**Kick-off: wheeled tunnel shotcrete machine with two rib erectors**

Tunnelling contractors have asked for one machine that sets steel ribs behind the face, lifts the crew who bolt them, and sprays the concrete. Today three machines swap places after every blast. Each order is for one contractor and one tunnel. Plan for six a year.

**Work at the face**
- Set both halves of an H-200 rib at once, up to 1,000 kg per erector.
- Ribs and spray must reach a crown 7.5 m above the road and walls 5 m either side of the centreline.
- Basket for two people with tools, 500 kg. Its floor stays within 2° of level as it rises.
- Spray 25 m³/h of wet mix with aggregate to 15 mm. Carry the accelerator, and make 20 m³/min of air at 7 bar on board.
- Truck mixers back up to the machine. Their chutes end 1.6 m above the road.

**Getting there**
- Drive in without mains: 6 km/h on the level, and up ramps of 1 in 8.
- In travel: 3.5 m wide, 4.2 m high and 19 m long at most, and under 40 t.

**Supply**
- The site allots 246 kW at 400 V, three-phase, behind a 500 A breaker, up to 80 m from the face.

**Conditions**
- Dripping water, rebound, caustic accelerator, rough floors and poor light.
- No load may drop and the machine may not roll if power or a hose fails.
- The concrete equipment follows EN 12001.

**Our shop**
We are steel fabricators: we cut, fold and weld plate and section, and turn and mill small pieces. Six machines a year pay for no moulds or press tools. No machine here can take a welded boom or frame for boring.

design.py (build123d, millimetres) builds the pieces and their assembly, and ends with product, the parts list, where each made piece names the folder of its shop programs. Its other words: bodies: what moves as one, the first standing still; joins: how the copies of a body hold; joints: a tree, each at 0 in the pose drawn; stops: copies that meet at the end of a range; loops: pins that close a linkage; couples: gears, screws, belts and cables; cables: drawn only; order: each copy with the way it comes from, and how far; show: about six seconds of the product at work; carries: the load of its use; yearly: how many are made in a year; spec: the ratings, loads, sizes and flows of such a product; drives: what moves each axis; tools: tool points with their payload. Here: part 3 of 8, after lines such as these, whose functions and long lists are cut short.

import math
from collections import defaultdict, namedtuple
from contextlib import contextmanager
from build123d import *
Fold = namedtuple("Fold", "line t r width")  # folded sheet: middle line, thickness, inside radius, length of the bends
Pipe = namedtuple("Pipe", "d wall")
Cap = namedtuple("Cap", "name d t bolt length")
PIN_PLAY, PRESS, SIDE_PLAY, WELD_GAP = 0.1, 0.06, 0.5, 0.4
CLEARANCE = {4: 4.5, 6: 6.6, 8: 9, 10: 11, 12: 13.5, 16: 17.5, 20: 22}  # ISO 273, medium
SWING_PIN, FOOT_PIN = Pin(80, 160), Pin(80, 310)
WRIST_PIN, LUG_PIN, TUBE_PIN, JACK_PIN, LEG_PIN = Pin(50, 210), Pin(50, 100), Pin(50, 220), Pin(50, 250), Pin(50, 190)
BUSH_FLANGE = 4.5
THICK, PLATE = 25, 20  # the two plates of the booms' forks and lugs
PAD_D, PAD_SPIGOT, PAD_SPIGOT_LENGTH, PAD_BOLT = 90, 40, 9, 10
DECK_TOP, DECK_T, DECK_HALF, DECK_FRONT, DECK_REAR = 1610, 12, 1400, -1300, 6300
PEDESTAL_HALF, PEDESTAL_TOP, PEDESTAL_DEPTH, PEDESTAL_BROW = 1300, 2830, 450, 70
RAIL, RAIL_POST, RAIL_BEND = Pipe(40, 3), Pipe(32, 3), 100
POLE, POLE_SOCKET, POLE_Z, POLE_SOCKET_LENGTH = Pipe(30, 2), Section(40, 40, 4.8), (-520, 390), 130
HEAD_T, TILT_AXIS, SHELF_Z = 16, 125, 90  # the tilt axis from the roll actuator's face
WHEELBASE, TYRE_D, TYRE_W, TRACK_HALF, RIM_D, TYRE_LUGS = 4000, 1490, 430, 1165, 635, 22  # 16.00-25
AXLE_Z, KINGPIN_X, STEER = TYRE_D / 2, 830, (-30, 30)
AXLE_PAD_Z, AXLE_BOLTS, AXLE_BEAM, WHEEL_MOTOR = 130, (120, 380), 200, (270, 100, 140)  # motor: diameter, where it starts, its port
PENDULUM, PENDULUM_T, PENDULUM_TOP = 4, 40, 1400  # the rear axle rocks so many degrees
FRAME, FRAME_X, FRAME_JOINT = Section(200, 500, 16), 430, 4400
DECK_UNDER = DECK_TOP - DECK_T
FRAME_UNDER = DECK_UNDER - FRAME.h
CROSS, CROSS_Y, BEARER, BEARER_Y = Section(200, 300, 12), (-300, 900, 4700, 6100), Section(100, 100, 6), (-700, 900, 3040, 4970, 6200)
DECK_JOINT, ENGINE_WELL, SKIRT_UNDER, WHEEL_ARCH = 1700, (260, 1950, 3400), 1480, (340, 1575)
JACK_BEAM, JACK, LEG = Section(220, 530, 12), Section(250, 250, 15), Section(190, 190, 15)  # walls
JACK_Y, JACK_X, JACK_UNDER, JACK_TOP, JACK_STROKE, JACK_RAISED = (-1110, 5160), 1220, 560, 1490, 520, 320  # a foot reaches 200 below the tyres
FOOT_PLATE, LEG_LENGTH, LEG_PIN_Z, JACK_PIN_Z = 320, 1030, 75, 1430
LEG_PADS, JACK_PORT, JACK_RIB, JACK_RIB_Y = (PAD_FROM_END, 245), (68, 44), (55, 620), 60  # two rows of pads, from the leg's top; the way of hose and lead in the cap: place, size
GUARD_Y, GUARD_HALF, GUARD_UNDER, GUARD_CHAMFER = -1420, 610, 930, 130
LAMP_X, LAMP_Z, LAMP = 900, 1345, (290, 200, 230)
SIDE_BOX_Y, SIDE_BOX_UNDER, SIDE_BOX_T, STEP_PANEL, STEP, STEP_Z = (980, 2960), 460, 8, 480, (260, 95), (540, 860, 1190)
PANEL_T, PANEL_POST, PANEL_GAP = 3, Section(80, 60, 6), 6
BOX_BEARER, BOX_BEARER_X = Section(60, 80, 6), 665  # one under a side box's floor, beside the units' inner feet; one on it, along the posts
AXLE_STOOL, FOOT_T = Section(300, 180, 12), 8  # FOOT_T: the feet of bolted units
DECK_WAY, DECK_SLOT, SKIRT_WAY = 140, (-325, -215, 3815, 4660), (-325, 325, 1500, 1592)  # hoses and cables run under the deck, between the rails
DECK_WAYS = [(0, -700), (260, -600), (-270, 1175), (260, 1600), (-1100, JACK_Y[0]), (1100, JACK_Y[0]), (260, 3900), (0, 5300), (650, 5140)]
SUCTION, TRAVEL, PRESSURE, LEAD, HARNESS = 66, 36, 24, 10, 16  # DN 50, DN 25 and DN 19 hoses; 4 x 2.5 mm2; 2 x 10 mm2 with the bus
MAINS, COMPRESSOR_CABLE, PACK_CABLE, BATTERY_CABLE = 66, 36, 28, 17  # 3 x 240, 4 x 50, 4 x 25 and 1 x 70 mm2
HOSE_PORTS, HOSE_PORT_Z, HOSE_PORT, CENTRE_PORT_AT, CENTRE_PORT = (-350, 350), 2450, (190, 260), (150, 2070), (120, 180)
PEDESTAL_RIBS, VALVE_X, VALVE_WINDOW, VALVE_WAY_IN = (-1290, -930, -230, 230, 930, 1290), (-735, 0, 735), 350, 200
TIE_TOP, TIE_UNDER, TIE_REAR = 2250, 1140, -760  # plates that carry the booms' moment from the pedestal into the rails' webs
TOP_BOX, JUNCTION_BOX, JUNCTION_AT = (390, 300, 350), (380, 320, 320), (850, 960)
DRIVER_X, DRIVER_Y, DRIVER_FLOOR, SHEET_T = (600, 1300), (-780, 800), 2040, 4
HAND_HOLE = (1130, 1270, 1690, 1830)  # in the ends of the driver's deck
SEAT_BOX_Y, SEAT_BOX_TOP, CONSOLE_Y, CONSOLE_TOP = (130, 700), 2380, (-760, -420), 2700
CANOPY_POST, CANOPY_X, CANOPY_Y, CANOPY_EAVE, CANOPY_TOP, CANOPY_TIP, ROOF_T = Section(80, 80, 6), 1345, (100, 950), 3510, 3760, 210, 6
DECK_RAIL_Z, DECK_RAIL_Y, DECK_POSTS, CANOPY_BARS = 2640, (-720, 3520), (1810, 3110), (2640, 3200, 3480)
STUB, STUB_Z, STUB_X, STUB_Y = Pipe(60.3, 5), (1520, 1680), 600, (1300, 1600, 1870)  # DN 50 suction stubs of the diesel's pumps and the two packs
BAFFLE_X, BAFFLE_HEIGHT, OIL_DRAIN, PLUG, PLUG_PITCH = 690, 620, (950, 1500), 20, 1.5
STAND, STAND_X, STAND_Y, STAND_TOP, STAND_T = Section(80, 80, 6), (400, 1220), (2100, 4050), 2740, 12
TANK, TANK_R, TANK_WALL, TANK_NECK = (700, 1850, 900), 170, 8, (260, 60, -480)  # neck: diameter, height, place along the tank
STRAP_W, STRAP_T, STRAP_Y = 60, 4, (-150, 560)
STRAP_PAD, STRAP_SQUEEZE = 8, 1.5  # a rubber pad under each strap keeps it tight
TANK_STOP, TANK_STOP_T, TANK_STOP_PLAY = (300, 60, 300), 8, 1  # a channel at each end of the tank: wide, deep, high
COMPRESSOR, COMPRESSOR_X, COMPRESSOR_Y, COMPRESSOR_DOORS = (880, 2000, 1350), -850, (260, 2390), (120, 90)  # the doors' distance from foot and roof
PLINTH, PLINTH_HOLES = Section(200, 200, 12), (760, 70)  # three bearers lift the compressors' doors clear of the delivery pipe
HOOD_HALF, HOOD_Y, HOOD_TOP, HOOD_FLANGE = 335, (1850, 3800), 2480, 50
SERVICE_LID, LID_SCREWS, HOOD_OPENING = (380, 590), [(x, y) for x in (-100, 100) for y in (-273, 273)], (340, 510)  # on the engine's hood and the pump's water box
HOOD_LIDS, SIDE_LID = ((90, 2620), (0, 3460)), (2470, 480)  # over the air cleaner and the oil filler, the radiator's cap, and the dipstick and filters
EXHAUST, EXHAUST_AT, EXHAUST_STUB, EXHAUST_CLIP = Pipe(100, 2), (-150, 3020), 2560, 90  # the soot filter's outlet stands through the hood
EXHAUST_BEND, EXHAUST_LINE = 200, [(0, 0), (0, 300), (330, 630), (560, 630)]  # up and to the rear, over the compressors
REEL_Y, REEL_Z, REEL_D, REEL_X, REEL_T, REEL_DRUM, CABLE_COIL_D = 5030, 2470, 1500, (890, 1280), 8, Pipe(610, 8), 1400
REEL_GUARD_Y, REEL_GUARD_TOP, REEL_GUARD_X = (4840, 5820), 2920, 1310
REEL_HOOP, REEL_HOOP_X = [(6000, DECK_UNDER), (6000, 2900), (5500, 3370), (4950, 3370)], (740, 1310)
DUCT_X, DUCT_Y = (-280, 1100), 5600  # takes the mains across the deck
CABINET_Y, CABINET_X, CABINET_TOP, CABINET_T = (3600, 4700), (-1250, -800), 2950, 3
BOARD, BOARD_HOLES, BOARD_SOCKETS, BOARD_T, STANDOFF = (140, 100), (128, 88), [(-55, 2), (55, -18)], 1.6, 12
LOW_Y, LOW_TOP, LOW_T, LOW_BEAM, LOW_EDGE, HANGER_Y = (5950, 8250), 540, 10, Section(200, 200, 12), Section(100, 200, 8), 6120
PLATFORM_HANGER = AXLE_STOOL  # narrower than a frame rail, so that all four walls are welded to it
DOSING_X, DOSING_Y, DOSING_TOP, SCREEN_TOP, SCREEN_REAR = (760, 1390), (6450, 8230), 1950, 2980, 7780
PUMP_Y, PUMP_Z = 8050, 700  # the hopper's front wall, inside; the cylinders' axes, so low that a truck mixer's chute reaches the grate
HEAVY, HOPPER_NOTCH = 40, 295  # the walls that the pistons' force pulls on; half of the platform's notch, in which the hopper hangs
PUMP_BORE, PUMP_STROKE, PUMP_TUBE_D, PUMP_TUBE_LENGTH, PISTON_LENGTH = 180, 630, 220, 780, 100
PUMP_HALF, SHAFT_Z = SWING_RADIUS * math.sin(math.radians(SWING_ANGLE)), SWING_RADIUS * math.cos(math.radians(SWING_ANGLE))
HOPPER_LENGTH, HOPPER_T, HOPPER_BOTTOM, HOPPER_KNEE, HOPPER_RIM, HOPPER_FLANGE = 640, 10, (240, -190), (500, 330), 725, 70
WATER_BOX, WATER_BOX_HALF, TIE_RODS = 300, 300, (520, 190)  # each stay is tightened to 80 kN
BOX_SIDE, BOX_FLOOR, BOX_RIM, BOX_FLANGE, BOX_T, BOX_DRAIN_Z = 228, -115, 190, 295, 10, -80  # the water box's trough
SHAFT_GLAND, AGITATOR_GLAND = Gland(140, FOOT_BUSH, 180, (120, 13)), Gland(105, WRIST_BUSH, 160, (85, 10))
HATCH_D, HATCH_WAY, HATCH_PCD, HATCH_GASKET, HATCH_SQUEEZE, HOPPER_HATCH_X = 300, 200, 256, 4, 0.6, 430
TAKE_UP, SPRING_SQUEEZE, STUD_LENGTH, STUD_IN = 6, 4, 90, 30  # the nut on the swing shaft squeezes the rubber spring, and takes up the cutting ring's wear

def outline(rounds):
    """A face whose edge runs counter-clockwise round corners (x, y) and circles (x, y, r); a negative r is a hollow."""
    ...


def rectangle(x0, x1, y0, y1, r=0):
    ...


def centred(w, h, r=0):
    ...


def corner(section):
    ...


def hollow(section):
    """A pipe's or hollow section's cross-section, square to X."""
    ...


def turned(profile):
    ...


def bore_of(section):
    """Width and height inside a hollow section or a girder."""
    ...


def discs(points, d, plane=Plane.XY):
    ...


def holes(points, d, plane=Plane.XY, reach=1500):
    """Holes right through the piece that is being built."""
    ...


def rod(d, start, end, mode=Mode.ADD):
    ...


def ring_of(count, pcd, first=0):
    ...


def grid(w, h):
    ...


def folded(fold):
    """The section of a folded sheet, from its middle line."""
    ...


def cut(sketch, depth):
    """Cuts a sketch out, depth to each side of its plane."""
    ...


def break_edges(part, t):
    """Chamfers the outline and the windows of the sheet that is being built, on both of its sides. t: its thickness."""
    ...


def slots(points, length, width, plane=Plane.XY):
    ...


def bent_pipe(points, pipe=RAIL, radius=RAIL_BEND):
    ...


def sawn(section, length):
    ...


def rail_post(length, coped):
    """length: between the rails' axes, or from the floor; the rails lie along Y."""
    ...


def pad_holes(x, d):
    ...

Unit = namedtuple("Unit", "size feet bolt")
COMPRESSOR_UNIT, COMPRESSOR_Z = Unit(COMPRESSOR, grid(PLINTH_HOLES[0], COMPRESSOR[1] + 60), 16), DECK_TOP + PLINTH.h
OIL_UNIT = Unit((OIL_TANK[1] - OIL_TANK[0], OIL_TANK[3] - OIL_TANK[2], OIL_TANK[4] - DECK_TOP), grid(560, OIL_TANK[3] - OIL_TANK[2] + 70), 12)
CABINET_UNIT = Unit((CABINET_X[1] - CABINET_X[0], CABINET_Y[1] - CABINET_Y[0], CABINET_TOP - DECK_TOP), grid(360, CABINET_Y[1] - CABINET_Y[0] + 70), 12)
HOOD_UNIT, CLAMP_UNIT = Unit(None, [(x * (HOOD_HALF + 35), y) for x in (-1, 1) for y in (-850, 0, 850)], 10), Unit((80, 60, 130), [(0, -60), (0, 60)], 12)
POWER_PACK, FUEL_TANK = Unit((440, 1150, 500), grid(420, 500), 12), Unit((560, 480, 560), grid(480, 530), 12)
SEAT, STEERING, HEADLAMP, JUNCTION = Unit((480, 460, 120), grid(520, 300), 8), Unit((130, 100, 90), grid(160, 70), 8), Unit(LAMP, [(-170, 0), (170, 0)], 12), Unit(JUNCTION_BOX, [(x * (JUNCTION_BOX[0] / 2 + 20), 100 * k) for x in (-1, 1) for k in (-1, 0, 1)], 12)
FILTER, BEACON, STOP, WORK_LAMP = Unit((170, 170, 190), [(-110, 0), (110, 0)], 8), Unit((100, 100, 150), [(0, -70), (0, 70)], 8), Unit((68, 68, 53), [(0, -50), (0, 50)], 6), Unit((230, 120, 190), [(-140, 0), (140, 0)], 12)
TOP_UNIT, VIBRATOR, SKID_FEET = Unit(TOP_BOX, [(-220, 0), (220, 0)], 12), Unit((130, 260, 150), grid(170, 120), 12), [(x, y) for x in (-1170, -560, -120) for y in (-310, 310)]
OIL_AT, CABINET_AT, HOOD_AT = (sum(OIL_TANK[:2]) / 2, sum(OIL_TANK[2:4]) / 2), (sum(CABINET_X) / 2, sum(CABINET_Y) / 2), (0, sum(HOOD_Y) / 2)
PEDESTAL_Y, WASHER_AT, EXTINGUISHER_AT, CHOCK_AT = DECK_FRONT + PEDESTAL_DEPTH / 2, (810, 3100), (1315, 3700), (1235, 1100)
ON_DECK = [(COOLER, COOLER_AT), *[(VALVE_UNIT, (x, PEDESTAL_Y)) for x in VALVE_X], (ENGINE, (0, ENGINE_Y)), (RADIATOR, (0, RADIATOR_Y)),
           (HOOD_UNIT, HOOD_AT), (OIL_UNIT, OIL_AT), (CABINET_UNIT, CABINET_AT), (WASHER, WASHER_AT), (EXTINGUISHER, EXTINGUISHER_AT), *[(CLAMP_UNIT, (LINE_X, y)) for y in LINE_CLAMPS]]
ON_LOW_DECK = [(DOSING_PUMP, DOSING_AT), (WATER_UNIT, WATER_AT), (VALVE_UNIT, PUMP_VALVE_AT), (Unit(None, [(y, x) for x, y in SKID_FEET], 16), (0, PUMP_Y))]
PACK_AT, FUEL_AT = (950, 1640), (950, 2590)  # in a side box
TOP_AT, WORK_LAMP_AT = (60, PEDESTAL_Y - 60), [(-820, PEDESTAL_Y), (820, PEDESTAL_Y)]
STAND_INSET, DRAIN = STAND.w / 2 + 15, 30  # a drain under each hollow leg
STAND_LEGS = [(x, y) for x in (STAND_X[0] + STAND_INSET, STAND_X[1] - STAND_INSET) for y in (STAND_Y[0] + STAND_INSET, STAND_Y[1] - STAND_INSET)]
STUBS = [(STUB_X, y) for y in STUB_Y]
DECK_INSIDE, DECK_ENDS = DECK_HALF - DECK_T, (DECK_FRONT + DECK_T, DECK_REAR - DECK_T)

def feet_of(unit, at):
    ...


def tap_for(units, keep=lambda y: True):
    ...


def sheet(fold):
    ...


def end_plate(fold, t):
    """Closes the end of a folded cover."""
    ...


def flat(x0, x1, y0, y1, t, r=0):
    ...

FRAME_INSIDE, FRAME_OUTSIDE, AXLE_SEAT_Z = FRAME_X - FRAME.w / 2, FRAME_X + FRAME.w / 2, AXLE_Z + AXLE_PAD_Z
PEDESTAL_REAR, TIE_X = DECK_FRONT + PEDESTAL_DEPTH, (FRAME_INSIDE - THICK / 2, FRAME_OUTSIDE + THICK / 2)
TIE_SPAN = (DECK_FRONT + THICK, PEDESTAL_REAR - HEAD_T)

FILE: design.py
def make_deck_bearer():
    return sawn(BEARER, DECK_INSIDE - FRAME_OUTSIDE)


def make_compressor_bearer():
    with BuildPart() as bearer:
        extrude(hollow(PLINTH), COMPRESSOR[0] / 2, both=True)
        cut(discs(grid(*PLINTH_HOLES), COMPRESSOR_UNIT.bolt, Plane.XY.offset(PLINTH.h / 2)), 20)
    return bearer.part


def make_axle_stool():
    return sawn(AXLE_STOOL, FRAME_UNDER - AXLE_SEAT_Z - THICK)


def make_front_deck():
    with BuildPart() as deck:
        extrude(rectangle(-DECK_INSIDE, DECK_INSIDE, DECK_ENDS[0], DECK_JOINT), DECK_T / 2, both=True)
        tap_for(ON_DECK, lambda y: y < DECK_JOINT)
        holes([p for p in (*DECK_WAYS, *STUBS, OIL_DRAIN) if p[1] < DECK_JOINT], DECK_WAY)
        for x in (*TIE_X, *(-x for x in TIE_X)):
            cut(Pos(x, sum(TIE_SPAN) / 2) * centred(THICK + 2, TIE_SPAN[1] - TIE_SPAN[0] + 2), DECK_T)
        holes([(CANOPY_X, DECK_RAIL_Y[0])], RAIL.d + WELD_GAP)
    return deck.part


def make_rear_deck():
    with BuildPart() as deck:
        extrude(rectangle(-DECK_INSIDE, DECK_INSIDE, DECK_JOINT, DECK_ENDS[1]), DECK_T / 2, both=True)
        cut(rectangle(-ENGINE_WELL[0], ENGINE_WELL[0], *ENGINE_WELL[1:], 40), DECK_T)
        tap_for(ON_DECK, lambda y: y > DECK_JOINT)
        holes([p for p in (*DECK_WAYS, *STUBS) if p[1] > DECK_JOINT], DECK_WAY)
        cut(rectangle(*DECK_SLOT, 30), DECK_T)
        holes([(CANOPY_X, DECK_RAIL_Y[1]), *[(x, REEL_HOOP[0][0]) for x in REEL_HOOP_X]], RAIL.d + WELD_GAP)
        holes([(CANOPY_X, y) for y in DECK_POSTS], RAIL_POST.d + WELD_GAP)
        holes(STAND_LEGS, DRAIN)
    return deck.part


def skirt(y0, y1, axle):
    half, top = WHEEL_ARCH
    with BuildPart() as part:
        extrude(outline([(y0, SKIRT_UNDER), (axle - half, SKIRT_UNDER), (axle, top - 400, -400), (axle + half, SKIRT_UNDER), (y1, SKIRT_UNDER), (y1, DECK_TOP), (y0, DECK_TOP)]), DECK_T / 2, both=True)
    return part.part


def make_front_skirt():
    with BuildPart() as part:
        add(skirt(DECK_FRONT, DECK_JOINT, 0))
        break_edges(part, DECK_T)
    return part.part


def make_rear_skirt():
    with BuildPart() as part:
        add(skirt(DECK_JOINT, DECK_REAR, WHEELBASE))
        cut(slots([(SIDE_BOX_MIDDLE, (SKIRT_UNDER + DECK_UNDER) / 2)], STEP[0], 70), DECK_T)  # the highest foothold
        break_edges(part, DECK_T)
    return part.part


def make_end_skirt():
    with BuildPart() as part:
        extrude(rectangle(-DECK_INSIDE, DECK_INSIDE, SKIRT_UNDER, DECK_TOP), DECK_T / 2, both=True)
        cut(rectangle(*SKIRT_WAY, 12), DECK_T)
    return part.part


def make_cable_duct():
    return sawn(BEARER, DUCT_X[1] - DUCT_X[0])


def make_jack_cap():
    with BuildPart() as cap:
        extrude(centred(JACK.w, JACK.h, corner(JACK)), PLATE / 2, both=True)
        holes([(JACK_PORT[0], 0)], JACK_PORT[1])
    return cap.part


def make_jack_rib():
    """Two of them fend the tunnel's wall off a jack."""
    w, h = JACK_RIB
    with BuildPart() as rib:
        extrude(outline([(0, 0), (10, 0), (w, 2 * w), (w, h - 2 * w), (10, h), (0, h)]), DECK_T / 2, both=True)
    return rib.part


def make_jack_foot():
    return flat(-FOOT_PLATE / 2, FOOT_PLATE / 2, -FOOT_PLATE / 2, FOOT_PLATE / 2, THICK, 40)


def make_guard_lid():
    return flat(-GUARD_HALF, GUARD_HALF, GUARD_Y + HEAD_T, DECK_FRONT, DECK_T)


def make_axle_seat():
    with BuildPart() as seat:
        extrude(centred(220, 460, 20), THICK / 2, both=True)
        holes(grid(*AXLE_BOLTS), 20)
    return seat.part


def make_pendulum_plate():
    """Stands between the rails; the rear axle's pivot is at the origin."""
    rail, top = FRAME_UNDER - AXLE_Z, PENDULUM_TOP - AXLE_Z
    with BuildPart() as plate:
        extrude(outline([(0, 0, 95), (FRAME_INSIDE, rail), (FRAME_INSIDE, top), (-FRAME_INSIDE, top), (-FRAME_INSIDE, rail)]), PENDULUM_T / 2, both=True)
        holes([(0, 0)], FOOT_PIN.d)
    return plate.part


DIVIDER = Unit((360, 240, 160), grid(480, 300), 16)  # shares the travel pump's oil among the wheels


def make_transfer_seat():
    with BuildPart() as seat:
        extrude(centred(2 * FRAME_X + 100, 420, 20), PLATE / 2, both=True)
        tap_for([(DIVIDER, (0, 0))])
    return seat.part


JACK_BEAM_HALF, JACK_BEAM_Z = JACK_X - JACK.w / 2, FRAME_UNDER - JACK_BEAM.h / 2


def make_jack_beam():
    """Front and rear alike; the front one carries the headlamps and the junction box."""
    with BuildPart() as beam:
        extrude(Pos(-JACK_BEAM_HALF) * hollow(JACK_BEAM), 2 * JACK_BEAM_HALF)
        cut(discs([p for x in (-LAMP_X, LAMP_X) for p in feet_of(HEADLAMP, (x, 0))], HEADLAMP.bolt, Plane.XY.offset(JACK_BEAM.h / 2)), 20)
        cut(discs(feet_of(JUNCTION, (JUNCTION_AT[0], JUNCTION_AT[1] - JACK_BEAM_Z)), JUNCTION.bolt, Plane.XZ.offset(JACK_BEAM.w / 2)), 20)
    return beam.part


def make_jack_tube():
    with BuildPart() as tube:
        extrude(hollow(JACK), JACK_TOP - JACK_UNDER)
        holes([(JACK_PIN_Z - JACK_UNDER, 0)], JACK_PIN.d, Plane.XZ)
    return tube.part


def make_jack_leg():
    with BuildPart() as leg:
        extrude(hollow(LEG), LEG_LENGTH)
        holes([(LEG_LENGTH - LEG_PIN_Z, 0)], LEG_PIN.d, Plane.XZ)
        for x in LEG_PADS:
            pad_holes(x, PAD_SPIGOT)
    return leg.part


GUARD_LINE = [(-GUARD_HALF + 14, SKIRT_UNDER), (-GUARD_HALF + 14, GUARD_UNDER + GUARD_CHAMFER + 8), (-GUARD_HALF + GUARD_CHAMFER + 8, GUARD_UNDER + 14)]
GUARD_WRAP = Fold([*GUARD_LINE, *[(-x, z) for x, z in GUARD_LINE[::-1]]], 8, 20, JACK_Y[0] - JACK_BEAM.w / 2 - GUARD_Y - HEAD_T)


def make_front_guard():
    w, z, c = GUARD_HALF, GUARD_UNDER, GUARD_CHAMFER
    with BuildPart() as guard:
        extrude(outline([(-w, z + c), (c - w, z), (w - c, z), (w, z + c), (w, DECK_TOP), (-w, DECK_TOP)]), HEAD_T / 2, both=True)
    return guard.part


SIDE_BOX_FLOOR, SIDE_BOX_MIDDLE = SIDE_BOX_UNDER + SIDE_BOX_T, sum(SIDE_BOX_Y) / 2
SIDE_BOX_HALF = (SIDE_BOX_Y[1] - SIDE_BOX_Y[0] - SIDE_BOX_T) / 2
SIDE_BOX = Fold([(-SIDE_BOX_HALF, DECK_UNDER), (-SIDE_BOX_HALF, SIDE_BOX_FLOOR - SIDE_BOX_T / 2), (SIDE_BOX_HALF, SIDE_BOX_FLOOR - SIDE_BOX_T / 2), (SIDE_BOX_HALF, DECK_UNDER)], SIDE_BOX_T, 16, DECK_INSIDE - FRAME_OUTSIDE)
PANEL_POSTS, PANEL_BOLT_Z, PANEL_BOLT_Y = (60 - SIDE_BOX_HALF, -STEP_PANEL / 2, STEP_PANEL / 2, SIDE_BOX_HALF - 60), (600, 1380), 19
DOOR_HALF = (PANEL_POSTS[1] - PANEL_POSTS[0]) / 2


def make_side_box():
    """X runs along the machine, Y is up and Z outward; the same piece serves both sides."""
    with BuildPart() as box:
        extrude(folded(SIDE_BOX), SIDE_BOX.width)
        for unit, at in ((POWER_PACK, PACK_AT), (FUEL_TANK, FUEL_AT)):
            cut(discs([(y - SIDE_BOX_MIDDLE, x - FRAME_OUTSIDE) for x, y in feet_of(unit, at)], unit.bolt, Plane.XZ.offset(-SIDE_BOX_FLOOR)), 20)
    return box.part


def make_panel_post():
    with BuildPart() as post:
        extrude(hollow(PANEL_POST), DECK_UNDER - SIDE_BOX_FLOOR)
        cut(discs([(z - SIDE_BOX_FLOOR, y * PANEL_BOLT_Y) for z in PANEL_BOLT_Z for y in (-1, 1)], 10, Plane.XY.offset(-PANEL_POST.h / 2)), 10)
    return post.part


def make_box_bearer():
    return sawn(BOX_BEARER, 2 * (SIDE_BOX_HALF - SIDE_BOX.r) - SIDE_BOX_T)


def panel_bolts(half):
    return [(y * (half - PANEL_BOLT_Y), z) for y in (-1, 1) for z in PANEL_BOLT_Z]


def make_side_door():
    with BuildPart() as door:
        extrude(rectangle(-DOOR_HALF - 60, DOOR_HALF - PANEL_GAP / 2, SIDE_BOX_UNDER, SKIRT_UNDER - PANEL_GAP, 12), PANEL_T / 2, both=True)
        holes(panel_bolts(DOOR_HALF), CLEARANCE[10])
    return door.part


def make_step_panel():
    half = STEP_PANEL / 2
    with BuildPart() as panel:
        extrude(rectangle(PANEL_GAP / 2 - half, half - PANEL_GAP / 2, SIDE_BOX_UNDER, SKIRT_UNDER - PANEL_GAP, 12), PANEL_T / 2, both=True)
        cut(slots([(0, z) for z in STEP_Z], *STEP), PANEL_T)
        holes(panel_bolts(half), CLEARANCE[10])
    return panel.part


# ================================================================ pedestal
def make_pedestal_face():
    with BuildPart() as face:
        extrude(rectangle(-PEDESTAL_HALF, PEDESTAL_HALF, DECK_TOP, PEDESTAL_TOP), THICK / 2, both=True)
        for x in HOSE_PORTS:
            cut(Pos(x, HOSE_PORT_Z) * centred(*HOSE_PORT, 50), THICK)
        cut(Pos(*CENTRE_PORT_AT) * centred(*CENTRE_PORT, 50), THICK)
    return face.part


def make_pedestal_back():
    with BuildPart() as back:
        extrude(rectangle(-PEDESTAL_HALF, PEDESTAL_HALF, DECK_TOP, PEDESTAL_TOP), HEAD_T / 2, both=True)
        for x in VALVE_X:
            cut(rectangle(x - VALVE_WINDOW / 2, x + VALVE_WINDOW / 2, DECK_TOP + 60, PEDESTAL_TOP - 250, 60), HEAD_T)
            if x:  # an outer bank goes in over the ties
                cut(Pos(x - math.copysign(VALVE_WAY_IN / 2, x)) * rectangle(-(VALVE_WINDOW + VALVE_WAY_IN) / 2, (VALVE_WINDOW + VALVE_WAY_IN) / 2, TIE_TOP + 10, PEDESTAL_TOP - 250, 20), HEAD_T)
    return back.part


def make_pedestal_rib():
    with BuildPart() as rib:
        extrude(rectangle(*TIE_SPAN, DECK_TOP, PEDESTAL_TOP), PLATE / 2, both=True)
        cut(Pos(PEDESTAL_Y, (DECK_TOP + PEDESTAL_TOP) / 2) * centred(150, 780, 70), PLATE)
    return rib.part


def make_pedestal_tie():
    """Lies against a rail's web, and stands up through the deck between the pedestal's face and back."""
    front, back = TIE_SPAN
    with BuildPart() as tie:
        extrude(outline([(front, TIE_UNDER), (TIE_REAR, TIE_UNDER), (TIE_REAR, DECK_UNDER - 140), (back, DECK_UNDER - 20), (back, TIE_TOP), (front, TIE_TOP)]), THICK / 2, both=True)
    return tie.part


def make_pedestal_top():
    with BuildPart() as top:
        extrude(rectangle(-PEDESTAL_HALF - 15, PEDESTAL_HALF + 15, DECK_FRONT - PEDESTAL_BROW, PEDESTAL_REAR + 15, 15), PLATE / 2, both=True)
        tap_for([(TOP_UNIT, TOP_AT), *[(WORK_LAMP, at) for at in WORK_LAMP_AT]])
    return top.part


# ================================================================ driver's station, canopy and rails
def arch(a, b, foot, top, t):
    """The middle line of an upturned U, counter-clockwise, from its outside sizes."""
    return [(b - t / 2, foot), (b - t / 2, top - t / 2), (a + t / 2, top - t / 2), (a + t / 2, foot)]


DRIVER_DECK = Fold(arch(*DRIVER_X, DECK_TOP, DRIVER_FLOOR, SHEET_T), SHEET_T, 8, DRIVER_Y[1] - DRIVER_Y[0])
SEAT_BOX, SEAT_X = Fold(arch(*SEAT_BOX_Y, DRIVER_FLOOR, SEAT_BOX_TOP, SHEET_T), SHEET_T, 8, 600), 970
DASH = ((CONSOLE_Y[1], CONSOLE_TOP - 150), (CONSOLE_Y[1] - 200, CONSOLE_TOP))
CONSOLE = Fold([(CONSOLE_Y[1], DRIVER_FLOOR), *DASH, (CONSOLE_Y[0], CONSOLE_TOP), (CONSOLE_Y[0], DRIVER_FLOOR)], SHEET_T, 40, 520)
DASH_PLANE = Plane(((DASH[0][0] + DASH[1][0]) / 2, (DASH[0][1] + DASH[1][1]) / 2, CONSOLE.width / 2), x_dir=(0, 0, 1), z_dir=(150, 200, 0)).offset(SHEET_T / 2)
SEAT_PLANE = Plane((sum(SEAT_BOX_Y) / 2, SEAT_BOX_TOP, SEAT_BOX.width / 2), x_dir=(0, 0, 1), z_dir=(0, 1, 0))
CANOPY_OUT = CANOPY_X + CANOPY_POST.h / 2
CANOPY_KNEE = CANOPY_OUT - (CANOPY_TOP - CANOPY_EAVE - 30)  # the roof slopes at 45 degrees
ROOF_LIFT = ROOF_T / 2 * math.sqrt(2)

ROOF = Fold([(CANOPY_OUT + ROOF_LIFT, CANOPY_EAVE + 30), (CANOPY_KNEE + ROOF_LIFT - ROOF_T / 2, CANOPY_TOP + ROOF_T / 2), (CANOPY_TIP, CANOPY_TOP + ROOF_T / 2)], ROOF_T, 20, CANOPY_Y[1] - CANOPY_Y[0] + 120)
FRONT_RAIL = [(CANOPY_Y[0] - CANOPY_POST.w / 2, DECK_RAIL_Z), (DECK_RAIL_Y[0], DECK_RAIL_Z), (DECK_RAIL_Y[0], DECK_UNDER)]
REAR_RAIL = [(CANOPY_Y[1] + CANOPY_POST.w / 2, DECK_RAIL_Z), (DECK_RAIL_Y[1], DECK_RAIL_Z), (DECK_RAIL_Y[1], DECK_UNDER)]
STOP_Z, LEAD_WAY, STOP_LEAD_Z = 2880, 16, 1720  # the stop circuit runs inside the canopy's posts and lowest bar
PEDAL, PEDALS, PEDAL_WAY = Unit((90, 200, 60), [(-62, 0), (62, 0)], 8), [(SEAT_X + x, -280) for x in (-120, 120)], 60  # brake; travel
DASH_PANEL, DASH_PANEL_AT, DASH_WAY = Unit((110, 120, 50), [(0, -75), (0, 75)], 8), (180, 0), 76
RISER_Y, DRIVER_WAY = -600, (1640, 1900)  # where the driver's hoses rise into the console


def make_guard_wrap():
    return sheet(GUARD_WRAP)


def make_driver_deck():
    along = lambda y: DRIVER_Y[1] - y
    floor = Plane.XZ.offset(-DRIVER_FLOOR)
    with BuildPart() as deck:
        extrude(folded(DRIVER_DECK), DRIVER_DECK.width)
        cut(Plane.YZ.offset(DRIVER_X[0]) * rectangle(*DRIVER_WAY, along(RISER_Y) - 50, along(RISER_Y) + 50, 30), 10)
        cut(discs([(STOP_LEAD_Z, along(CANOPY_Y[0]))], LEAD_WAY, Plane.YZ.offset(DRIVER_X[1])), 10)
        cut(slots([(SEAT_X + DASH_PANEL_AT[0] / 2, along(RISER_Y))], DASH_PANEL_AT[0] + 100, 70, floor), 10)
        for x, y in PEDALS:
            cut(discs(feet_of(PEDAL, (x, along(y))), PEDAL.bolt, floor) + discs([(x, along(y))], PEDAL_WAY, floor), 10)
    return deck.part


def make_canopy_roof():
    return sheet(ROOF)


def make_seat_box():
    with BuildPart() as box:
        extrude(folded(SEAT_BOX), SEAT_BOX.width)
        cut(discs(SEAT.feet, SEAT.bolt, SEAT_PLANE), 10)
    return box.part


def make_console():
    with BuildPart() as console:
        extrude(folded(CONSOLE), CONSOLE.width)
        for unit, at in ((STEERING, (0, 0)), (DASH_PANEL, DASH_PANEL_AT)):
            cut(discs(feet_of(unit, at), unit.bolt, DASH_PLANE) + discs([at], DASH_WAY, DASH_PLANE), 10)
    return console.part


def make_driver_deck_end():
    with BuildPart() as end:
        add(end_plate(DRIVER_DECK, SHEET_T))
        cut(rectangle(*HAND_HOLE, 30), SHEET_T)
    return end.part


def make_seat_box_end():
    return end_plate(SEAT_BOX, SHEET_T)


def make_console_end():
    return end_plate(CONSOLE, SHEET_T)


def make_canopy_post():
    rear, inner = Plane.XZ.offset(-CANOPY_POST.w / 2), Plane.XY.offset(CANOPY_POST.h / 2)
    with BuildPart() as post:
        extrude(hollow(CANOPY_POST), CANOPY_EAVE - DECK_TOP)
        cut(discs([(STOP_Z - DECK_TOP + y, 0) for _, y in STOP.feet], STOP.bolt, rear), 10)
        cut(discs([(STOP_Z - DECK_TOP, 0)], 2 * LEAD_WAY, rear), 10)
        cut(discs([(STOP_LEAD_Z - DECK_TOP, 0)], LEAD_WAY, inner), 10)
        holes([(CANOPY_BARS[0] - DECK_TOP, 0)], LEAD_WAY, Plane.XZ)
    return post.part


def make_canopy_rib():
    inside = CANOPY_OUT - CANOPY_POST.h
    with BuildPart() as rib:
        extrude(outline([(inside, CANOPY_EAVE), (CANOPY_OUT, CANOPY_EAVE), (CANOPY_OUT, CANOPY_EAVE + 30), (CANOPY_KNEE + 15, CANOPY_TOP - 15), (CANOPY_KNEE - 20, CANOPY_TOP),
                         (CANOPY_TIP, CANOPY_TOP), (CANOPY_TIP, CANOPY_TOP - 20), (CANOPY_KNEE - 90, CANOPY_TOP - 200, -120)]), HEAD_T / 2, both=True)
    return rib.part


def make_front_handrail():
    return bent_pipe(FRONT_RAIL)


def make_rear_handrail():
    return bent_pipe(REAR_RAIL)


def make_reel_hoop():
    return bent_pipe(REEL_HOOP)


PLUG_HEAD, PLUG_GRIP = 3, 0.8  # rubber plugs and grommets are so much wider than their holes


def pipe_plug(pipe, length=15, bore=0):
    """Its head stands on the pipe's end, at z = 0."""
    d = pipe.d - 2 * pipe.wall + PLUG_GRIP
    return turned([(bore, -length), (d - 2, -length), (d, 1 - length), (d, 0), (pipe.d, 0), (pipe.d, PLUG_HEAD - 1), (pipe.d - 2, PLUG_HEAD), (bore, PLUG_HEAD)])


def make_hoop_plug():
    return pipe_plug(RAIL)


def make_pole_plug():
    return pipe_plug(POLE)


def make_lead_bush():
    return pipe_plug(Pipe(LEAD_WAY + 6, 3), bore=LEAD + 1)


def make_duct_bush():
    w, h = (size + PLUG_GRIP for size in bore_of(BEARER))
    with BuildPart() as bush:
        extrude(centred(BEARER.w, BEARER.h, corner(BEARER)), PLUG_HEAD)
        extrude(centred(w, h, corner(BEARER) - BEARER.wall), -20)
        holes([(0, 0)], MAINS + 6)
    return bush.part


def make_handrail_post():
    return rail_post(DECK_RAIL_Z - DECK_UNDER, 1)


def make_canopy_bar():
    return sawn(RAIL, CANOPY_Y[1] - CANOPY_Y[0] - CANOPY_POST.w)


def make_stand_leg():
    return sawn(STAND, STAND_TOP - STAND_T - DECK_TOP)


def make_stand_beam():
    return sawn(STAND, STAND_Y[1] - STAND_Y[0] - 2 * STAND_INSET - STAND.w)


def make_stand_bar():
    return sawn(STAND, STAND_X[1] - STAND_X[0] - 2 * STAND_INSET - STAND.w)


# ================================================================ tanks and hood
TANK_AT, FILTER_AT, BEACON_AT = (sum(STAND_X) / 2, sum(STAND_Y) / 2), (0, 200), (240, -300)
STRAP_OUT = TANK[0] / 2 + STRAP_T / 2
STRAP_LINE = [(STRAP_OUT + 50, STRAP_T / 2), (STRAP_OUT, STRAP_T / 2), (STRAP_OUT, TANK[2] + STRAP_PAD - STRAP_SQUEEZE + STRAP_T / 2)]
STRAP = Fold([*STRAP_LINE, *[(-x, z) for x, z in STRAP_LINE[::-1]]], STRAP_T, (5, TANK_R, TANK_R, 5), STRAP_W)
STRAP_BOLT_X, TANK_DRAIN = STRAP_OUT + 32, (0, 700)
STRAP_BOLT, STRAP_BOLT_LENGTH = 8, 12  # it ends within the stand's top, clear of the beam below


def make_stand_top():
    with BuildPart() as top:
        extrude(centred(STAND_X[1] - STAND_X[0], TANK[1] + 2 * (TANK_STOP[1] + STAND_T + TANK_STOP_PLAY), 15), STAND_T / 2, both=True)
        holes([TANK_DRAIN], 80)
        break_edges(top, STAND_T)
        holes([(x * STRAP_BOLT_X, y) for x in (-1, 1) for y in STRAP_Y], STRAP_BOLT)
    return top.part


def tank_body(inset):
    w, length, h = (v - 2 * inset for v in TANK)
    with BuildPart() as body:
        with Locations((0, 0, TANK[2] / 2)):
            Box(w, length, h)
        fillet(body.edges(), TANK_R - inset)
        rod(TANK_NECK[0] - 2 * inset, (0, TANK_NECK[2], TANK[2] / 2), (0, TANK_NECK[2], TANK[2] + TANK_NECK[1] - inset))
    return body.part


TANK_VENT, TANK_OUTLET = 6, 19  # the outlet has the suction hose's bore


def make_accelerator_tank():
    with BuildPart() as tank:
        add(tank_body(0))
        add(tank_body(TANK_WALL), mode=Mode.SUBTRACT)
        with Locations((0, TANK_NECK[2], TANK[2] + TANK_NECK[1])):
            add(turned([(0, 0), (170, 0), (170, 22), (150, 30), (0, 30)]))  # the filler's cap
        cut(discs([(0, TANK_NECK[2])], TANK_VENT, Plane.XY.offset(TANK[2] + TANK_NECK[1])), 40)
        cut(discs([TANK_DRAIN], TANK_OUTLET), 20)
    return tank.part


def make_tank_strap():
    with BuildPart() as strap:
        extrude(folded(STRAP), STRAP.width)
        cut(discs([(x * STRAP_BOLT_X, STRAP_W / 2) for x in (-1, 1)], CLEARANCE[STRAP_BOLT], Plane.XZ), 10)
    return strap.part


def make_strap_pad():
    return flat(TANK_R - TANK[0] / 2, TANK[0] / 2 - TANK_R, -STRAP_W / 2, STRAP_W / 2, STRAP_PAD)


STOP_CHANNEL = Fold(arch(-TANK_STOP[0] / 2, TANK_STOP[0] / 2, -TANK_STOP[1], 0, TANK_STOP_T), TANK_STOP_T, 15, TANK_STOP[2])


def make_tank_stop():
    """Its back, at y = 0, takes the tank's weight in braking and on a grade."""
    return sheet(STOP_CHANNEL)


OIL_SHELL = Fold(arch(-OIL_UNIT.size[0] / 2, OIL_UNIT.size[0] / 2, FOOT_T, OIL_UNIT.size[2], SHEET_T), SHEET_T, 40, OIL_UNIT.size[1])
OIL_TOP = Plane((0, OIL_UNIT.size[2], OIL_SHELL.width / 2), x_dir=(1, 0, 0), z_dir=(0, 1, 0))
OIL_SIDE = Plane((OIL_UNIT.size[0] / 2, 0, OIL_SHELL.width / 2), x_dir=(0, 0, -1), z_dir=(1, 0, 0))
OIL_HATCH_AT, GAUGE, GAUGE_AT = (175, 290), Unit((40, 220, 26), [(0, -127), (0, 127)], 8), (290, 700)


def make_oil_tank_shell():
    with BuildPart() as shell:
        extrude(folded(OIL_SHELL), OIL_SHELL.width)
        for unit, at in ((FILTER, FILTER_AT), (BEACON, BEACON_AT)):
            cut(discs(feet_of(unit, at), unit.bolt, OIL_TOP), 10)
        cut(discs([FILTER_AT], 110, OIL_TOP), 10)
        cut(discs([OIL_HATCH_AT], HATCH_WAY, OIL_SIDE), 10)
        cut(discs(feet_of(GAUGE, GAUGE_AT), GAUGE.bolt, OIL_SIDE), 10)
    return shell.part


def base_plate(unit):
    with BuildPart() as base:
        extrude(centred(unit.size[0] + 20, unit.size[1] + 120, 15), FOOT_T / 2, both=True)
        holes(unit.feet, CLEARANCE[unit.bolt])
    return base.part


def make_oil_tank_base():
    with BuildPart() as base:
        add(base_plate(OIL_UNIT))
        for points, d in ((STUBS, STUB.d + WELD_GAP), ([OIL_DRAIN], PLUG)):
            holes([(x - OIL_AT[0], y - OIL_AT[1]) for x, y in points], d)
    return base.part


def make_suction_stub():
    """Stands above the tank's floor, clear of the sludge."""
    return sawn(STUB, STUB_Z[1] - STUB_Z[0])


def make_oil_tank_baffle():
    """Parts the return from the suction stubs; the oil goes round its front end."""
    with BuildPart() as baffle:
        extrude(rectangle(150 - OIL_SHELL.width / 2, OIL_SHELL.width / 2 - 10, FOOT_T, BAFFLE_HEIGHT), SHEET_T / 2, both=True)
    return baffle.part


def make_cabinet_base():
    return base_plate(CABINET_UNIT)


def make_oil_tank_end():
    return end_plate(OIL_SHELL, SHEET_T)


HOOD_ARCH = Fold(arch(-HOOD_HALF, HOOD_HALF, SHEET_T / 2, HOOD_TOP - DECK_TOP, SHEET_T), SHEET_T, 40, HOOD_Y[1] - HOOD_Y[0])
HOOD = Fold([(HOOD_HALF + HOOD_FLANGE, SHEET_T / 2), *HOOD_ARCH.line, (-HOOD_HALF - HOOD_FLANGE, SHEET_T / 2)], SHEET_T, (6, 40, 40, 6), HOOD_ARCH.width)


HOOD_ROOF = Plane((0, HOOD_TOP - DECK_TOP, HOOD_Y[1]), x_dir=(1, 0, 0), z_dir=(0, 1, 0))  # X and Y as the machine's
HOOD_SIDE = Plane((HOOD_HALF, SIDE_LID[1], HOOD_Y[1] - SIDE_LID[0]), x_dir=(0, 1, 0), z_dir=(1, 0, 0))
LID_SEATS = [*(HOOD_ROOF.location * Pos(*at) for at in HOOD_LIDS), HOOD_SIDE.location]


def make_engine_hood():
    with BuildPart() as hood:
        extrude(folded(HOOD), HOOD.width)
        cut(discs([(x, HOOD.width / 2 + y) for x, y in HOOD_UNIT.feet], CLEARANCE[10], Plane.XZ), 10)
        cut(slots([(0, HOOD_Y[0] + 110 * k) for k in (1, 2, 3)], 440, 40, HOOD_ROOF), 10)
        cut(discs([EXHAUST_AT], EXHAUST.d + 20, HOOD_ROOF), 10)
        for seat in LID_SEATS:
            cut(seat * centred(*HOOD_OPENING, 30), 10)
            cut(discs(LID_SCREWS, 8, Plane(seat)), 10)
    return hood.part


def make_service_lid():
    """Comes off for the daily checks; its slots are too narrow for a finger."""
    with BuildPart() as lid:
        extrude(centred(*SERVICE_LID, 15), PANEL_T / 2, both=True)
        cut(slots([(0, 30 * k) for k in range(-6, 7)], 240, 8), PANEL_T)
        holes(LID_SCREWS, CLEARANCE[8])
    return lid.part


def make_exhaust_pipe():
    """Its slit socket and clip go over the soot filter's outlet; it rises along Y."""
    with BuildPart() as pipe:
        add(bent_pipe(EXHAUST_LINE, EXHAUST, EXHAUST_BEND))
        extrude(discs([(0, 0)], EXHAUST.d + 6, Plane.XZ) - discs([(0, 0)], EXHAUST.d, Plane.XZ), EXHAUST_CLIP / 2, both=True)
        rod(14, (-25, -EXHAUST_CLIP / 4, EXHAUST.d / 2 + 8), (25, -EXHAUST_CLIP / 4, EXHAUST.d / 2 + 8))
    return pipe.part


def make_hood_grille():
    with BuildPart() as grille:
        add(end_plate(HOOD_ARCH, SHEET_T))
        cut(slots([(0, 120 + 110 * k) for k in range(7)], 520, 70), SHEET_T)
    return grille.part


# ================================================================ cable reel
REEL_BOLTS, REEL_MOTOR_LENGTH, REEL_STAND_FOOT, REEL_CABLE_X = ring_of(6, 280), 110, 480, 130
REEL_STAND_X = REEL_X[0] - REEL_MOTOR_LENGTH
REEL_GUARD = Fold([(REEL_GUARD_X, REEL_GUARD_Y[0]), (DECK_HALF - SHEET_T / 2, REEL_GUARD_Y[0]), (DECK_HALF - SHEET_T / 2, REEL_GUARD_Y[1]), (REEL_GUARD_X, REEL_GUARD_Y[1])], SHEET_T, 8, REEL_GUARD_TOP - DECK_TOP)
ROTOR_D, ROTOR_SHAFT, ROTOR_PIN, ROTOR_PINS = 150, 110, 16, ring_of(2, 100)  # two pins in the reel's hub turn the slip ring's rotor
SLIP_RING, SLIP_RING_PLANE = Unit((160, 160, 300), [(0, -110), (0, 110)], 8), Plane((DECK_HALF, REEL_Y, REEL_Z - DECK_TOP), x_dir=(0, 1, 0), z_dir=(1, 0, 0))


def make_reel_stand():
    drop = DECK_TOP - REEL_Z
    with BuildPart() as stand:
        extrude(outline([(-REEL_STAND_FOOT, drop), (REEL_STAND_FOOT, drop), (0, 0, 210)]), PLATE / 2, both=True)
        holes(REEL_BOLTS, CLEARANCE[16])
        holes([(0, 0)], 90)
    return stand.part


def make_reel_gusset():
    height = REEL_Z - DECK_TOP  # up to the axis, on each side of the motor that carries the reel
    with BuildPart() as gusset:
        extrude(outline([(-320, 0), (0, 0), (0, height), (-30, height), (-320, 30)]), PLATE / 2, both=True)
    return gusset.part


def make_reel_flange():
    inner, outer = REEL_DRUM.d / 2 + 70, REEL_D / 2 - 70
    spoke = outline([(inner * math.cos(math.radians(a)) + 45, inner * math.sin(math.radians(a)), 30) for a in (-12,)] + [((outer - 40) * math.cos(math.radians(a)), (outer - 40) * math.sin(math.radians(a)), 40) for a in (-15, 0, 15)]
                    + [(inner * math.cos(math.radians(a)) + 45, inner * math.sin(math.radians(a)), 30) for a in (12,)])
    with BuildPart() as flange:
        extrude(discs([(0, 0)], REEL_D), REEL_T / 2, both=True)
        holes([(0, 0)], REEL_DRUM.d + WELD_GAP)
        for k in range(8):
            cut(Rot(0, 0, 45 * k) * spoke, REEL_T)
    return flange.part


def make_reel_hub():
    with BuildPart() as hub:
        extrude(discs([(0, 0)], REEL_DRUM.d - 2 * REEL_DRUM.wall - WELD_GAP), PLATE / 2, both=True)
        holes(REEL_BOLTS, CLEARANCE[16])
        holes(ROTOR_PINS, ROTOR_PIN + WELD_GAP)
    return hub.part


def make_reel_drum():
    with BuildPart() as drum:
        extrude(hollow(REEL_DRUM), REEL_X[1] - REEL_X[0])
        cut(discs([(REEL_CABLE_X, 0)], MAINS + 14, Plane.XY.offset(REEL_DRUM.d / 2)), 20)  # the cable's way in
    return drum.part


def make_reel_guard():
    with BuildPart() as guard:
        extrude(folded(REEL_GUARD), REEL_GUARD.width)
        cut(discs([(0, 0)], SLIP_RING.size[0] + 4, SLIP_RING_PLANE), 10)
        cut(discs(SLIP_RING.feet, SLIP_RING.bolt, SLIP_RING_PLANE), 10)
    return guard.part


# ================================================================ control cabinet
CABINET_HALF = (CABINET_UNIT.size[0] / 2, CABINET_UNIT.size[1] / 2)
CABINET = Fold([(-CABINET_HALF[0], -CABINET_HALF[1]), (CABINET_HALF[0], -CABINET_HALF[1]), CABINET_HALF, (-CABINET_HALF[0], CABINET_HALF[1])], CABINET_T, 6, CABINET_UNIT.size[2] - FOOT_T)
CABINET_BACK = Plane((CABINET_HALF[0] - CABINET_T / 2, 0, 0), x_dir=(0, -1, 0), z_dir=(-1, 0, 0))
JAMB_W, JAMB_BOLTS, SILL_W, DOOR_GASKET, DOOR_SQUEEZE = 60, (130, 665, 1200), 25, 4, 0.6


def gear(w, h, depth):
    return Unit((w, h, depth), [(0, -h / 2 - 14), (0, h / 2 + 14)], 6)


BREAKER, CONTACTOR, SUPPLY, CONTROLLER, SAFETY_RELAY = gear(210, 275, 150), gear(120, 170, 160), gear(130, 130, 130), gear(300, 110, 90), gear(45, 110, 120)
STARTER, BRANCH_BREAKER, CHANGEOVER, BUSBAR = gear(55, 90, 110), gear(54, 90, 80), gear(60, 110, 110), Unit((900, 50, 90), [(-464, 0), (464, 0)], 6)
BUSBAR_Z, POWER_Z, CONTROL_Z = 1275, 1040, 720
BREAKER_X, BRANCH_X, CONTACTOR_X, STARTER_X, SUPPLY_X, CHANGEOVER_X, CONTROLLER_X, RELAY_X = -350, -203, (-100, 70, 240, 410), (-485, -425, -365), -260, -155, 90, 310
SWITCHGEAR = [("Busbar", BUSBAR, (0, BUSBAR_Z)), ("Main breaker", BREAKER, (BREAKER_X, POWER_Z)), ("Branch breaker", BRANCH_BREAKER, (BRANCH_X, POWER_Z)),
              *[("Contactor", CONTACTOR, (x, POWER_Z)) for x in CONTACTOR_X], *[("Small starter", STARTER, (x, CONTROL_Z)) for x in STARTER_X], ("Power supply", SUPPLY, (SUPPLY_X, CONTROL_Z)),
              ("Changeover", CHANGEOVER, (CHANGEOVER_X, CONTROL_Z)), ("Controller", CONTROLLER, (CONTROLLER_X, CONTROL_Z)), ("Safety relay", SAFETY_RELAY, (RELAY_X, CONTROL_Z))]
BOARD_AT, CABLE_SLOT, CABLE_SLOT_Z, HANDLE = (450, CONTROL_Z), (1010, 130), 300, Unit((80, 80, 30), [(0, -56), (0, 56)], 6)
TRANSIT = Unit((CABLE_SLOT[0] + 30, CABLE_SLOT[1] + 30, 36), [(x, y) for x in (-480, -160, 160, 480) for y in (-94, 94)], 6)
UPPER_ROW, LOWER_ROW = CABLE_SLOT_Z + 26, CABLE_SLOT_Z - 38
Entry = namedtuple("Entry", "x z d")  # a cable's place in the transit
ENTRIES = {"mains": Entry(BREAKER_X + 60, UPPER_ROW, MAINS), "battery": Entry(CHANGEOVER_X, LOWER_ROW, HARNESS), "pump valves": Entry(RELAY_X - 110, LOWER_ROW, HARNESS),
           **{name: Entry(x, UPPER_ROW, d) for name, x, d in zip(("left pack", "right pack", "front compressor", "rear compressor"), CONTACTOR_X, (PACK_CABLE, PACK_CABLE, COMPRESSOR_CABLE, COMPRESSOR_CABLE))},
           **{name: Entry(x, LOWER_ROW, LEAD) for name, x in zip(("dosing pump", "washer", "cooler"), STARTER_X)},
           **{name: Entry(CONTROLLER_X + x, LOWER_ROW, d) for name, x, d in (("boom valves", -130, HARNESS), ("radio", -95, LEAD), ("junction box", -65, LEAD), ("dash", 30, LEAD), ("beacon", 60, LEAD), ("pump bank", 85, HARNESS))},
           **{f"{name} stop": Entry(RELAY_X + x, z, LEAD) for name, x, z in (("basket", -10, UPPER_ROW), ("canopy", 10, UPPER_ROW), ("rear", -10, LOWER_ROW), ("engine", 10, LOWER_ROW))}}


def make_cabinet():
    with BuildPart() as cabinet:
        extrude(folded(CABINET), CABINET.width)
        for _, unit, at in SWITCHGEAR:
            cut(discs(feet_of(unit, at), unit.bolt, CABINET_BACK), 10)
        cut(discs([(BOARD_AT[0] + x, BOARD_AT[1] + y) for x, y in grid(*BOARD_HOLES)], 4, CABINET_BACK), 10)
        cut(CABINET_BACK * Pos(0, CABLE_SLOT_Z) * centred(*CABLE_SLOT, 15), 10)
        cut(discs(feet_of(TRANSIT, (0, CABLE_SLOT_Z)), TRANSIT.bolt, CABINET_BACK), 10)
    return cabinet.part


def make_cabinet_jamb():
    with BuildPart() as jamb:
        extrude(rectangle(-JAMB_W / 2, JAMB_W / 2, 0, CABINET.width), FOOT_T / 2, both=True)
        holes([(0, z) for z in JAMB_BOLTS], 10)
    return jamb.part


JAMB_Y = CABINET_HALF[1] - CABINET_T / 2 - JAMB_W / 2
DOOR_BOLTS, DOOR_STOP_AT, HANDLE_AT = [(y * JAMB_Y, z) for y in (-1, 1) for z in JAMB_BOLTS], (0, 900), (BREAKER_X, POWER_Z)
DOOR_OUT, DOORWAY_HALF = DOOR_GASKET - DOOR_SQUEEZE + CABINET_T, JAMB_Y - JAMB_W / 2


def make_cabinet_sill():
    return flat(-DOORWAY_HALF, DOORWAY_HALF, -SILL_W / 2, SILL_W / 2, FOOT_T)


def make_door_gasket():
    with BuildPart() as gasket:
        extrude(rectangle(5 - CABINET_HALF[1], CABINET_HALF[1] - 5, 5, CABINET.width - 5, 10), DOOR_GASKET)
        cut(rectangle(-DOORWAY_HALF, DOORWAY_HALF, SILL_W, CABINET.width - SILL_W), DOOR_GASKET)
        holes(DOOR_BOLTS, CLEARANCE[10])
    return gasket.part


def make_cabinet_door():
    with BuildPart() as door:
        extrude(rectangle(-CABINET_HALF[1], CABINET_HALF[1], 5, CABINET.width - 5, 10), CABINET_T / 2, both=True)
        holes(DOOR_BOLTS, CLEARANCE[10])
        tap_for([(STOP, DOOR_STOP_AT), (HANDLE, HANDLE_AT)])
        holes([DOOR_STOP_AT, HANDLE_AT], 50)
    return door.part


def make_cabinet_roof():
    return flat(-CABINET_HALF[0] - 30, CABINET_HALF[0] + 10, -CABINET_HALF[1] - 10, CABINET_HALF[1] + 10, CABINET_T, 10)


def make_valve_driver_board():
    with BuildPart() as board:
        extrude(centred(*BOARD), BOARD_T)
        holes(grid(*BOARD_HOLES), 4.3)
    return board.part


# ================================================================ rear platform
LOW_UNDER, LOW_EDGE_X = LOW_TOP - LOW_T, DECK_HALF - LOW_EDGE.w / 2
DOSING_WALL = DOSING_X[1] - SHEET_T / 2
DOSING_BAY = Fold([(DOSING_X[0], DOSING_Y[0]), (DOSING_WALL, DOSING_Y[0]), (DOSING_WALL, DOSING_Y[1]), (DOSING_X[0], DOSING_Y[1])], SHEET_T, 8, DOSING_TOP - LOW_TOP)
SCREEN = Fold([(DOSING_X[0] + 100, DOSING_Y[0]), (DOSING_WALL, DOSING_Y[0]), (DOSING_WALL, SCREEN_REAR)], SHEET_T, 60, SCREEN_TOP - DOSING_TOP - FOOT_T)
OUTER_WALL, BAY_STOP_AT = Plane.YZ.offset(DOSING_X[1]), (7150, 620)


def make_platform_beam():
    return sawn(LOW_BEAM, LOW_Y[1] - LOW_Y[0])


def make_platform_edge():
    return sawn(LOW_EDGE, LOW_Y[1] - LOW_Y[0])


def make_platform_tie():
    return sawn(LOW_EDGE, LOW_EDGE_X - LOW_EDGE.w / 2 - FRAME_OUTSIDE)


def make_platform_hanger():
    return sawn(PLATFORM_HANGER, FRAME_UNDER - LOW_TOP)


def make_platform_deck():
    with BuildPart() as deck:
        extrude(rectangle(-DECK_HALF, DECK_HALF, *LOW_Y, 20), LOW_T / 2, both=True)
        cut(rectangle(-HOPPER_NOTCH, HOPPER_NOTCH, PUMP_Y - HEAVY - 20, LOW_Y[1] + 50, 15), LOW_T)
        break_edges(deck, LOW_T)
        tap_for(ON_LOW_DECK)
    return deck.part


def make_dosing_bay():
    with BuildPart() as bay:
        extrude(folded(DOSING_BAY), DOSING_BAY.width)
        for window in ((6560, 7650, 950, 1320), (7750, 8130, 150, 1320)):
            cut(OUTER_WALL * rectangle(*window, 40), 10)
        cut(Plane.XZ.offset(-DOSING_Y[0]) * rectangle(DOSING_X[0] + 80, DOSING_X[1] - 220, 150, 800, 40), 10)
        cut(discs([BAY_STOP_AT], 3 * LEAD_WAY, OUTER_WALL), 10)
        break_edges(bay, SHEET_T)
        cut(discs(feet_of(STOP, BAY_STOP_AT), STOP.bolt, OUTER_WALL), 10)
    return bay.part


def make_dosing_bay_roof():
    with BuildPart() as roof:
        extrude(rectangle(DOSING_X[0], DECK_HALF, DOSING_Y[0] - 12, DOSING_Y[1] + 12, 15), FOOT_T / 2, both=True)
        break_edges(roof, FOOT_T)
    return roof.part


def make_cable_screen():
    """Keeps the trailing cable off the dosing bay as it runs to the reel."""
    with BuildPart() as screen:
        extrude(folded(SCREEN), SCREEN.width)
        for window in ((6620, 6900, 560, 900), (6620, 6900, 300, 440), (7250, 7560, 300, 440)):
            cut(OUTER_WALL * rectangle(*window, 40), 10)
        break_edges(screen, SHEET_T)
    return screen.part


# ================================================================ concrete pump; X runs to the rear from the hopper's front wall
SKID_TOP, BOX_REAR = LOW_TOP + PLATE - PUMP_Z, -PUMP_TUBE_LENGTH - PLATE
BOX_FRONT, TUBE_AXES = BOX_REAR - WATER_BOX, [(-PUMP_HALF, 0), (PUMP_HALF, 0)]
HOPPER_LINE = [(-HOPPER_KNEE[0] - HOPPER_FLANGE, HOPPER_RIM), (-HOPPER_KNEE[0], HOPPER_RIM), (-HOPPER_KNEE[0], HOPPER_KNEE[1]), (-HOPPER_BOTTOM[0], HOPPER_BOTTOM[1])]
HOPPER = Fold([*HOPPER_LINE, *[(-y, z) for y, z in HOPPER_LINE[::-1]]], HOPPER_T, 15, HOPPER_LENGTH)
TROUGH_LINE = [(-BOX_FLANGE, BOX_RIM), (-BOX_SIDE, BOX_RIM), (-BOX_SIDE, BOX_FLOOR)]
TROUGH, BOX_TOP = Fold([*TROUGH_LINE, *[(-y, z) for y, z in TROUGH_LINE[::-1]]], BOX_T, 15, WATER_BOX), BOX_RIM + BOX_T / 2
RIM_TOP, GRATE_BOLTS = HOPPER_RIM + HOPPER_T / 2, [(x, y * (HOPPER_KNEE[0] + 48)) for x in (50, 230, HOPPER_LENGTH - 230, HOPPER_LENGTH - 50) for y in (-1, 1)]
SPECTACLE_BOLTS, OUTLET_BOLTS, OUTLET_D, OUTLET_SPIGOT, OUTLET_SEAT = [(0, -95), (0, 95)], ring_of(12, 270), 296, 244, 225
HUB_SEAT, THRUST_CAP = -SHAFT_GLAND.length - BUSH_FLANGE, Cap("Thrust cap", 110, 12, 20, STUD_LENGTH)  # the lever's hub bears on the outer bush's flange
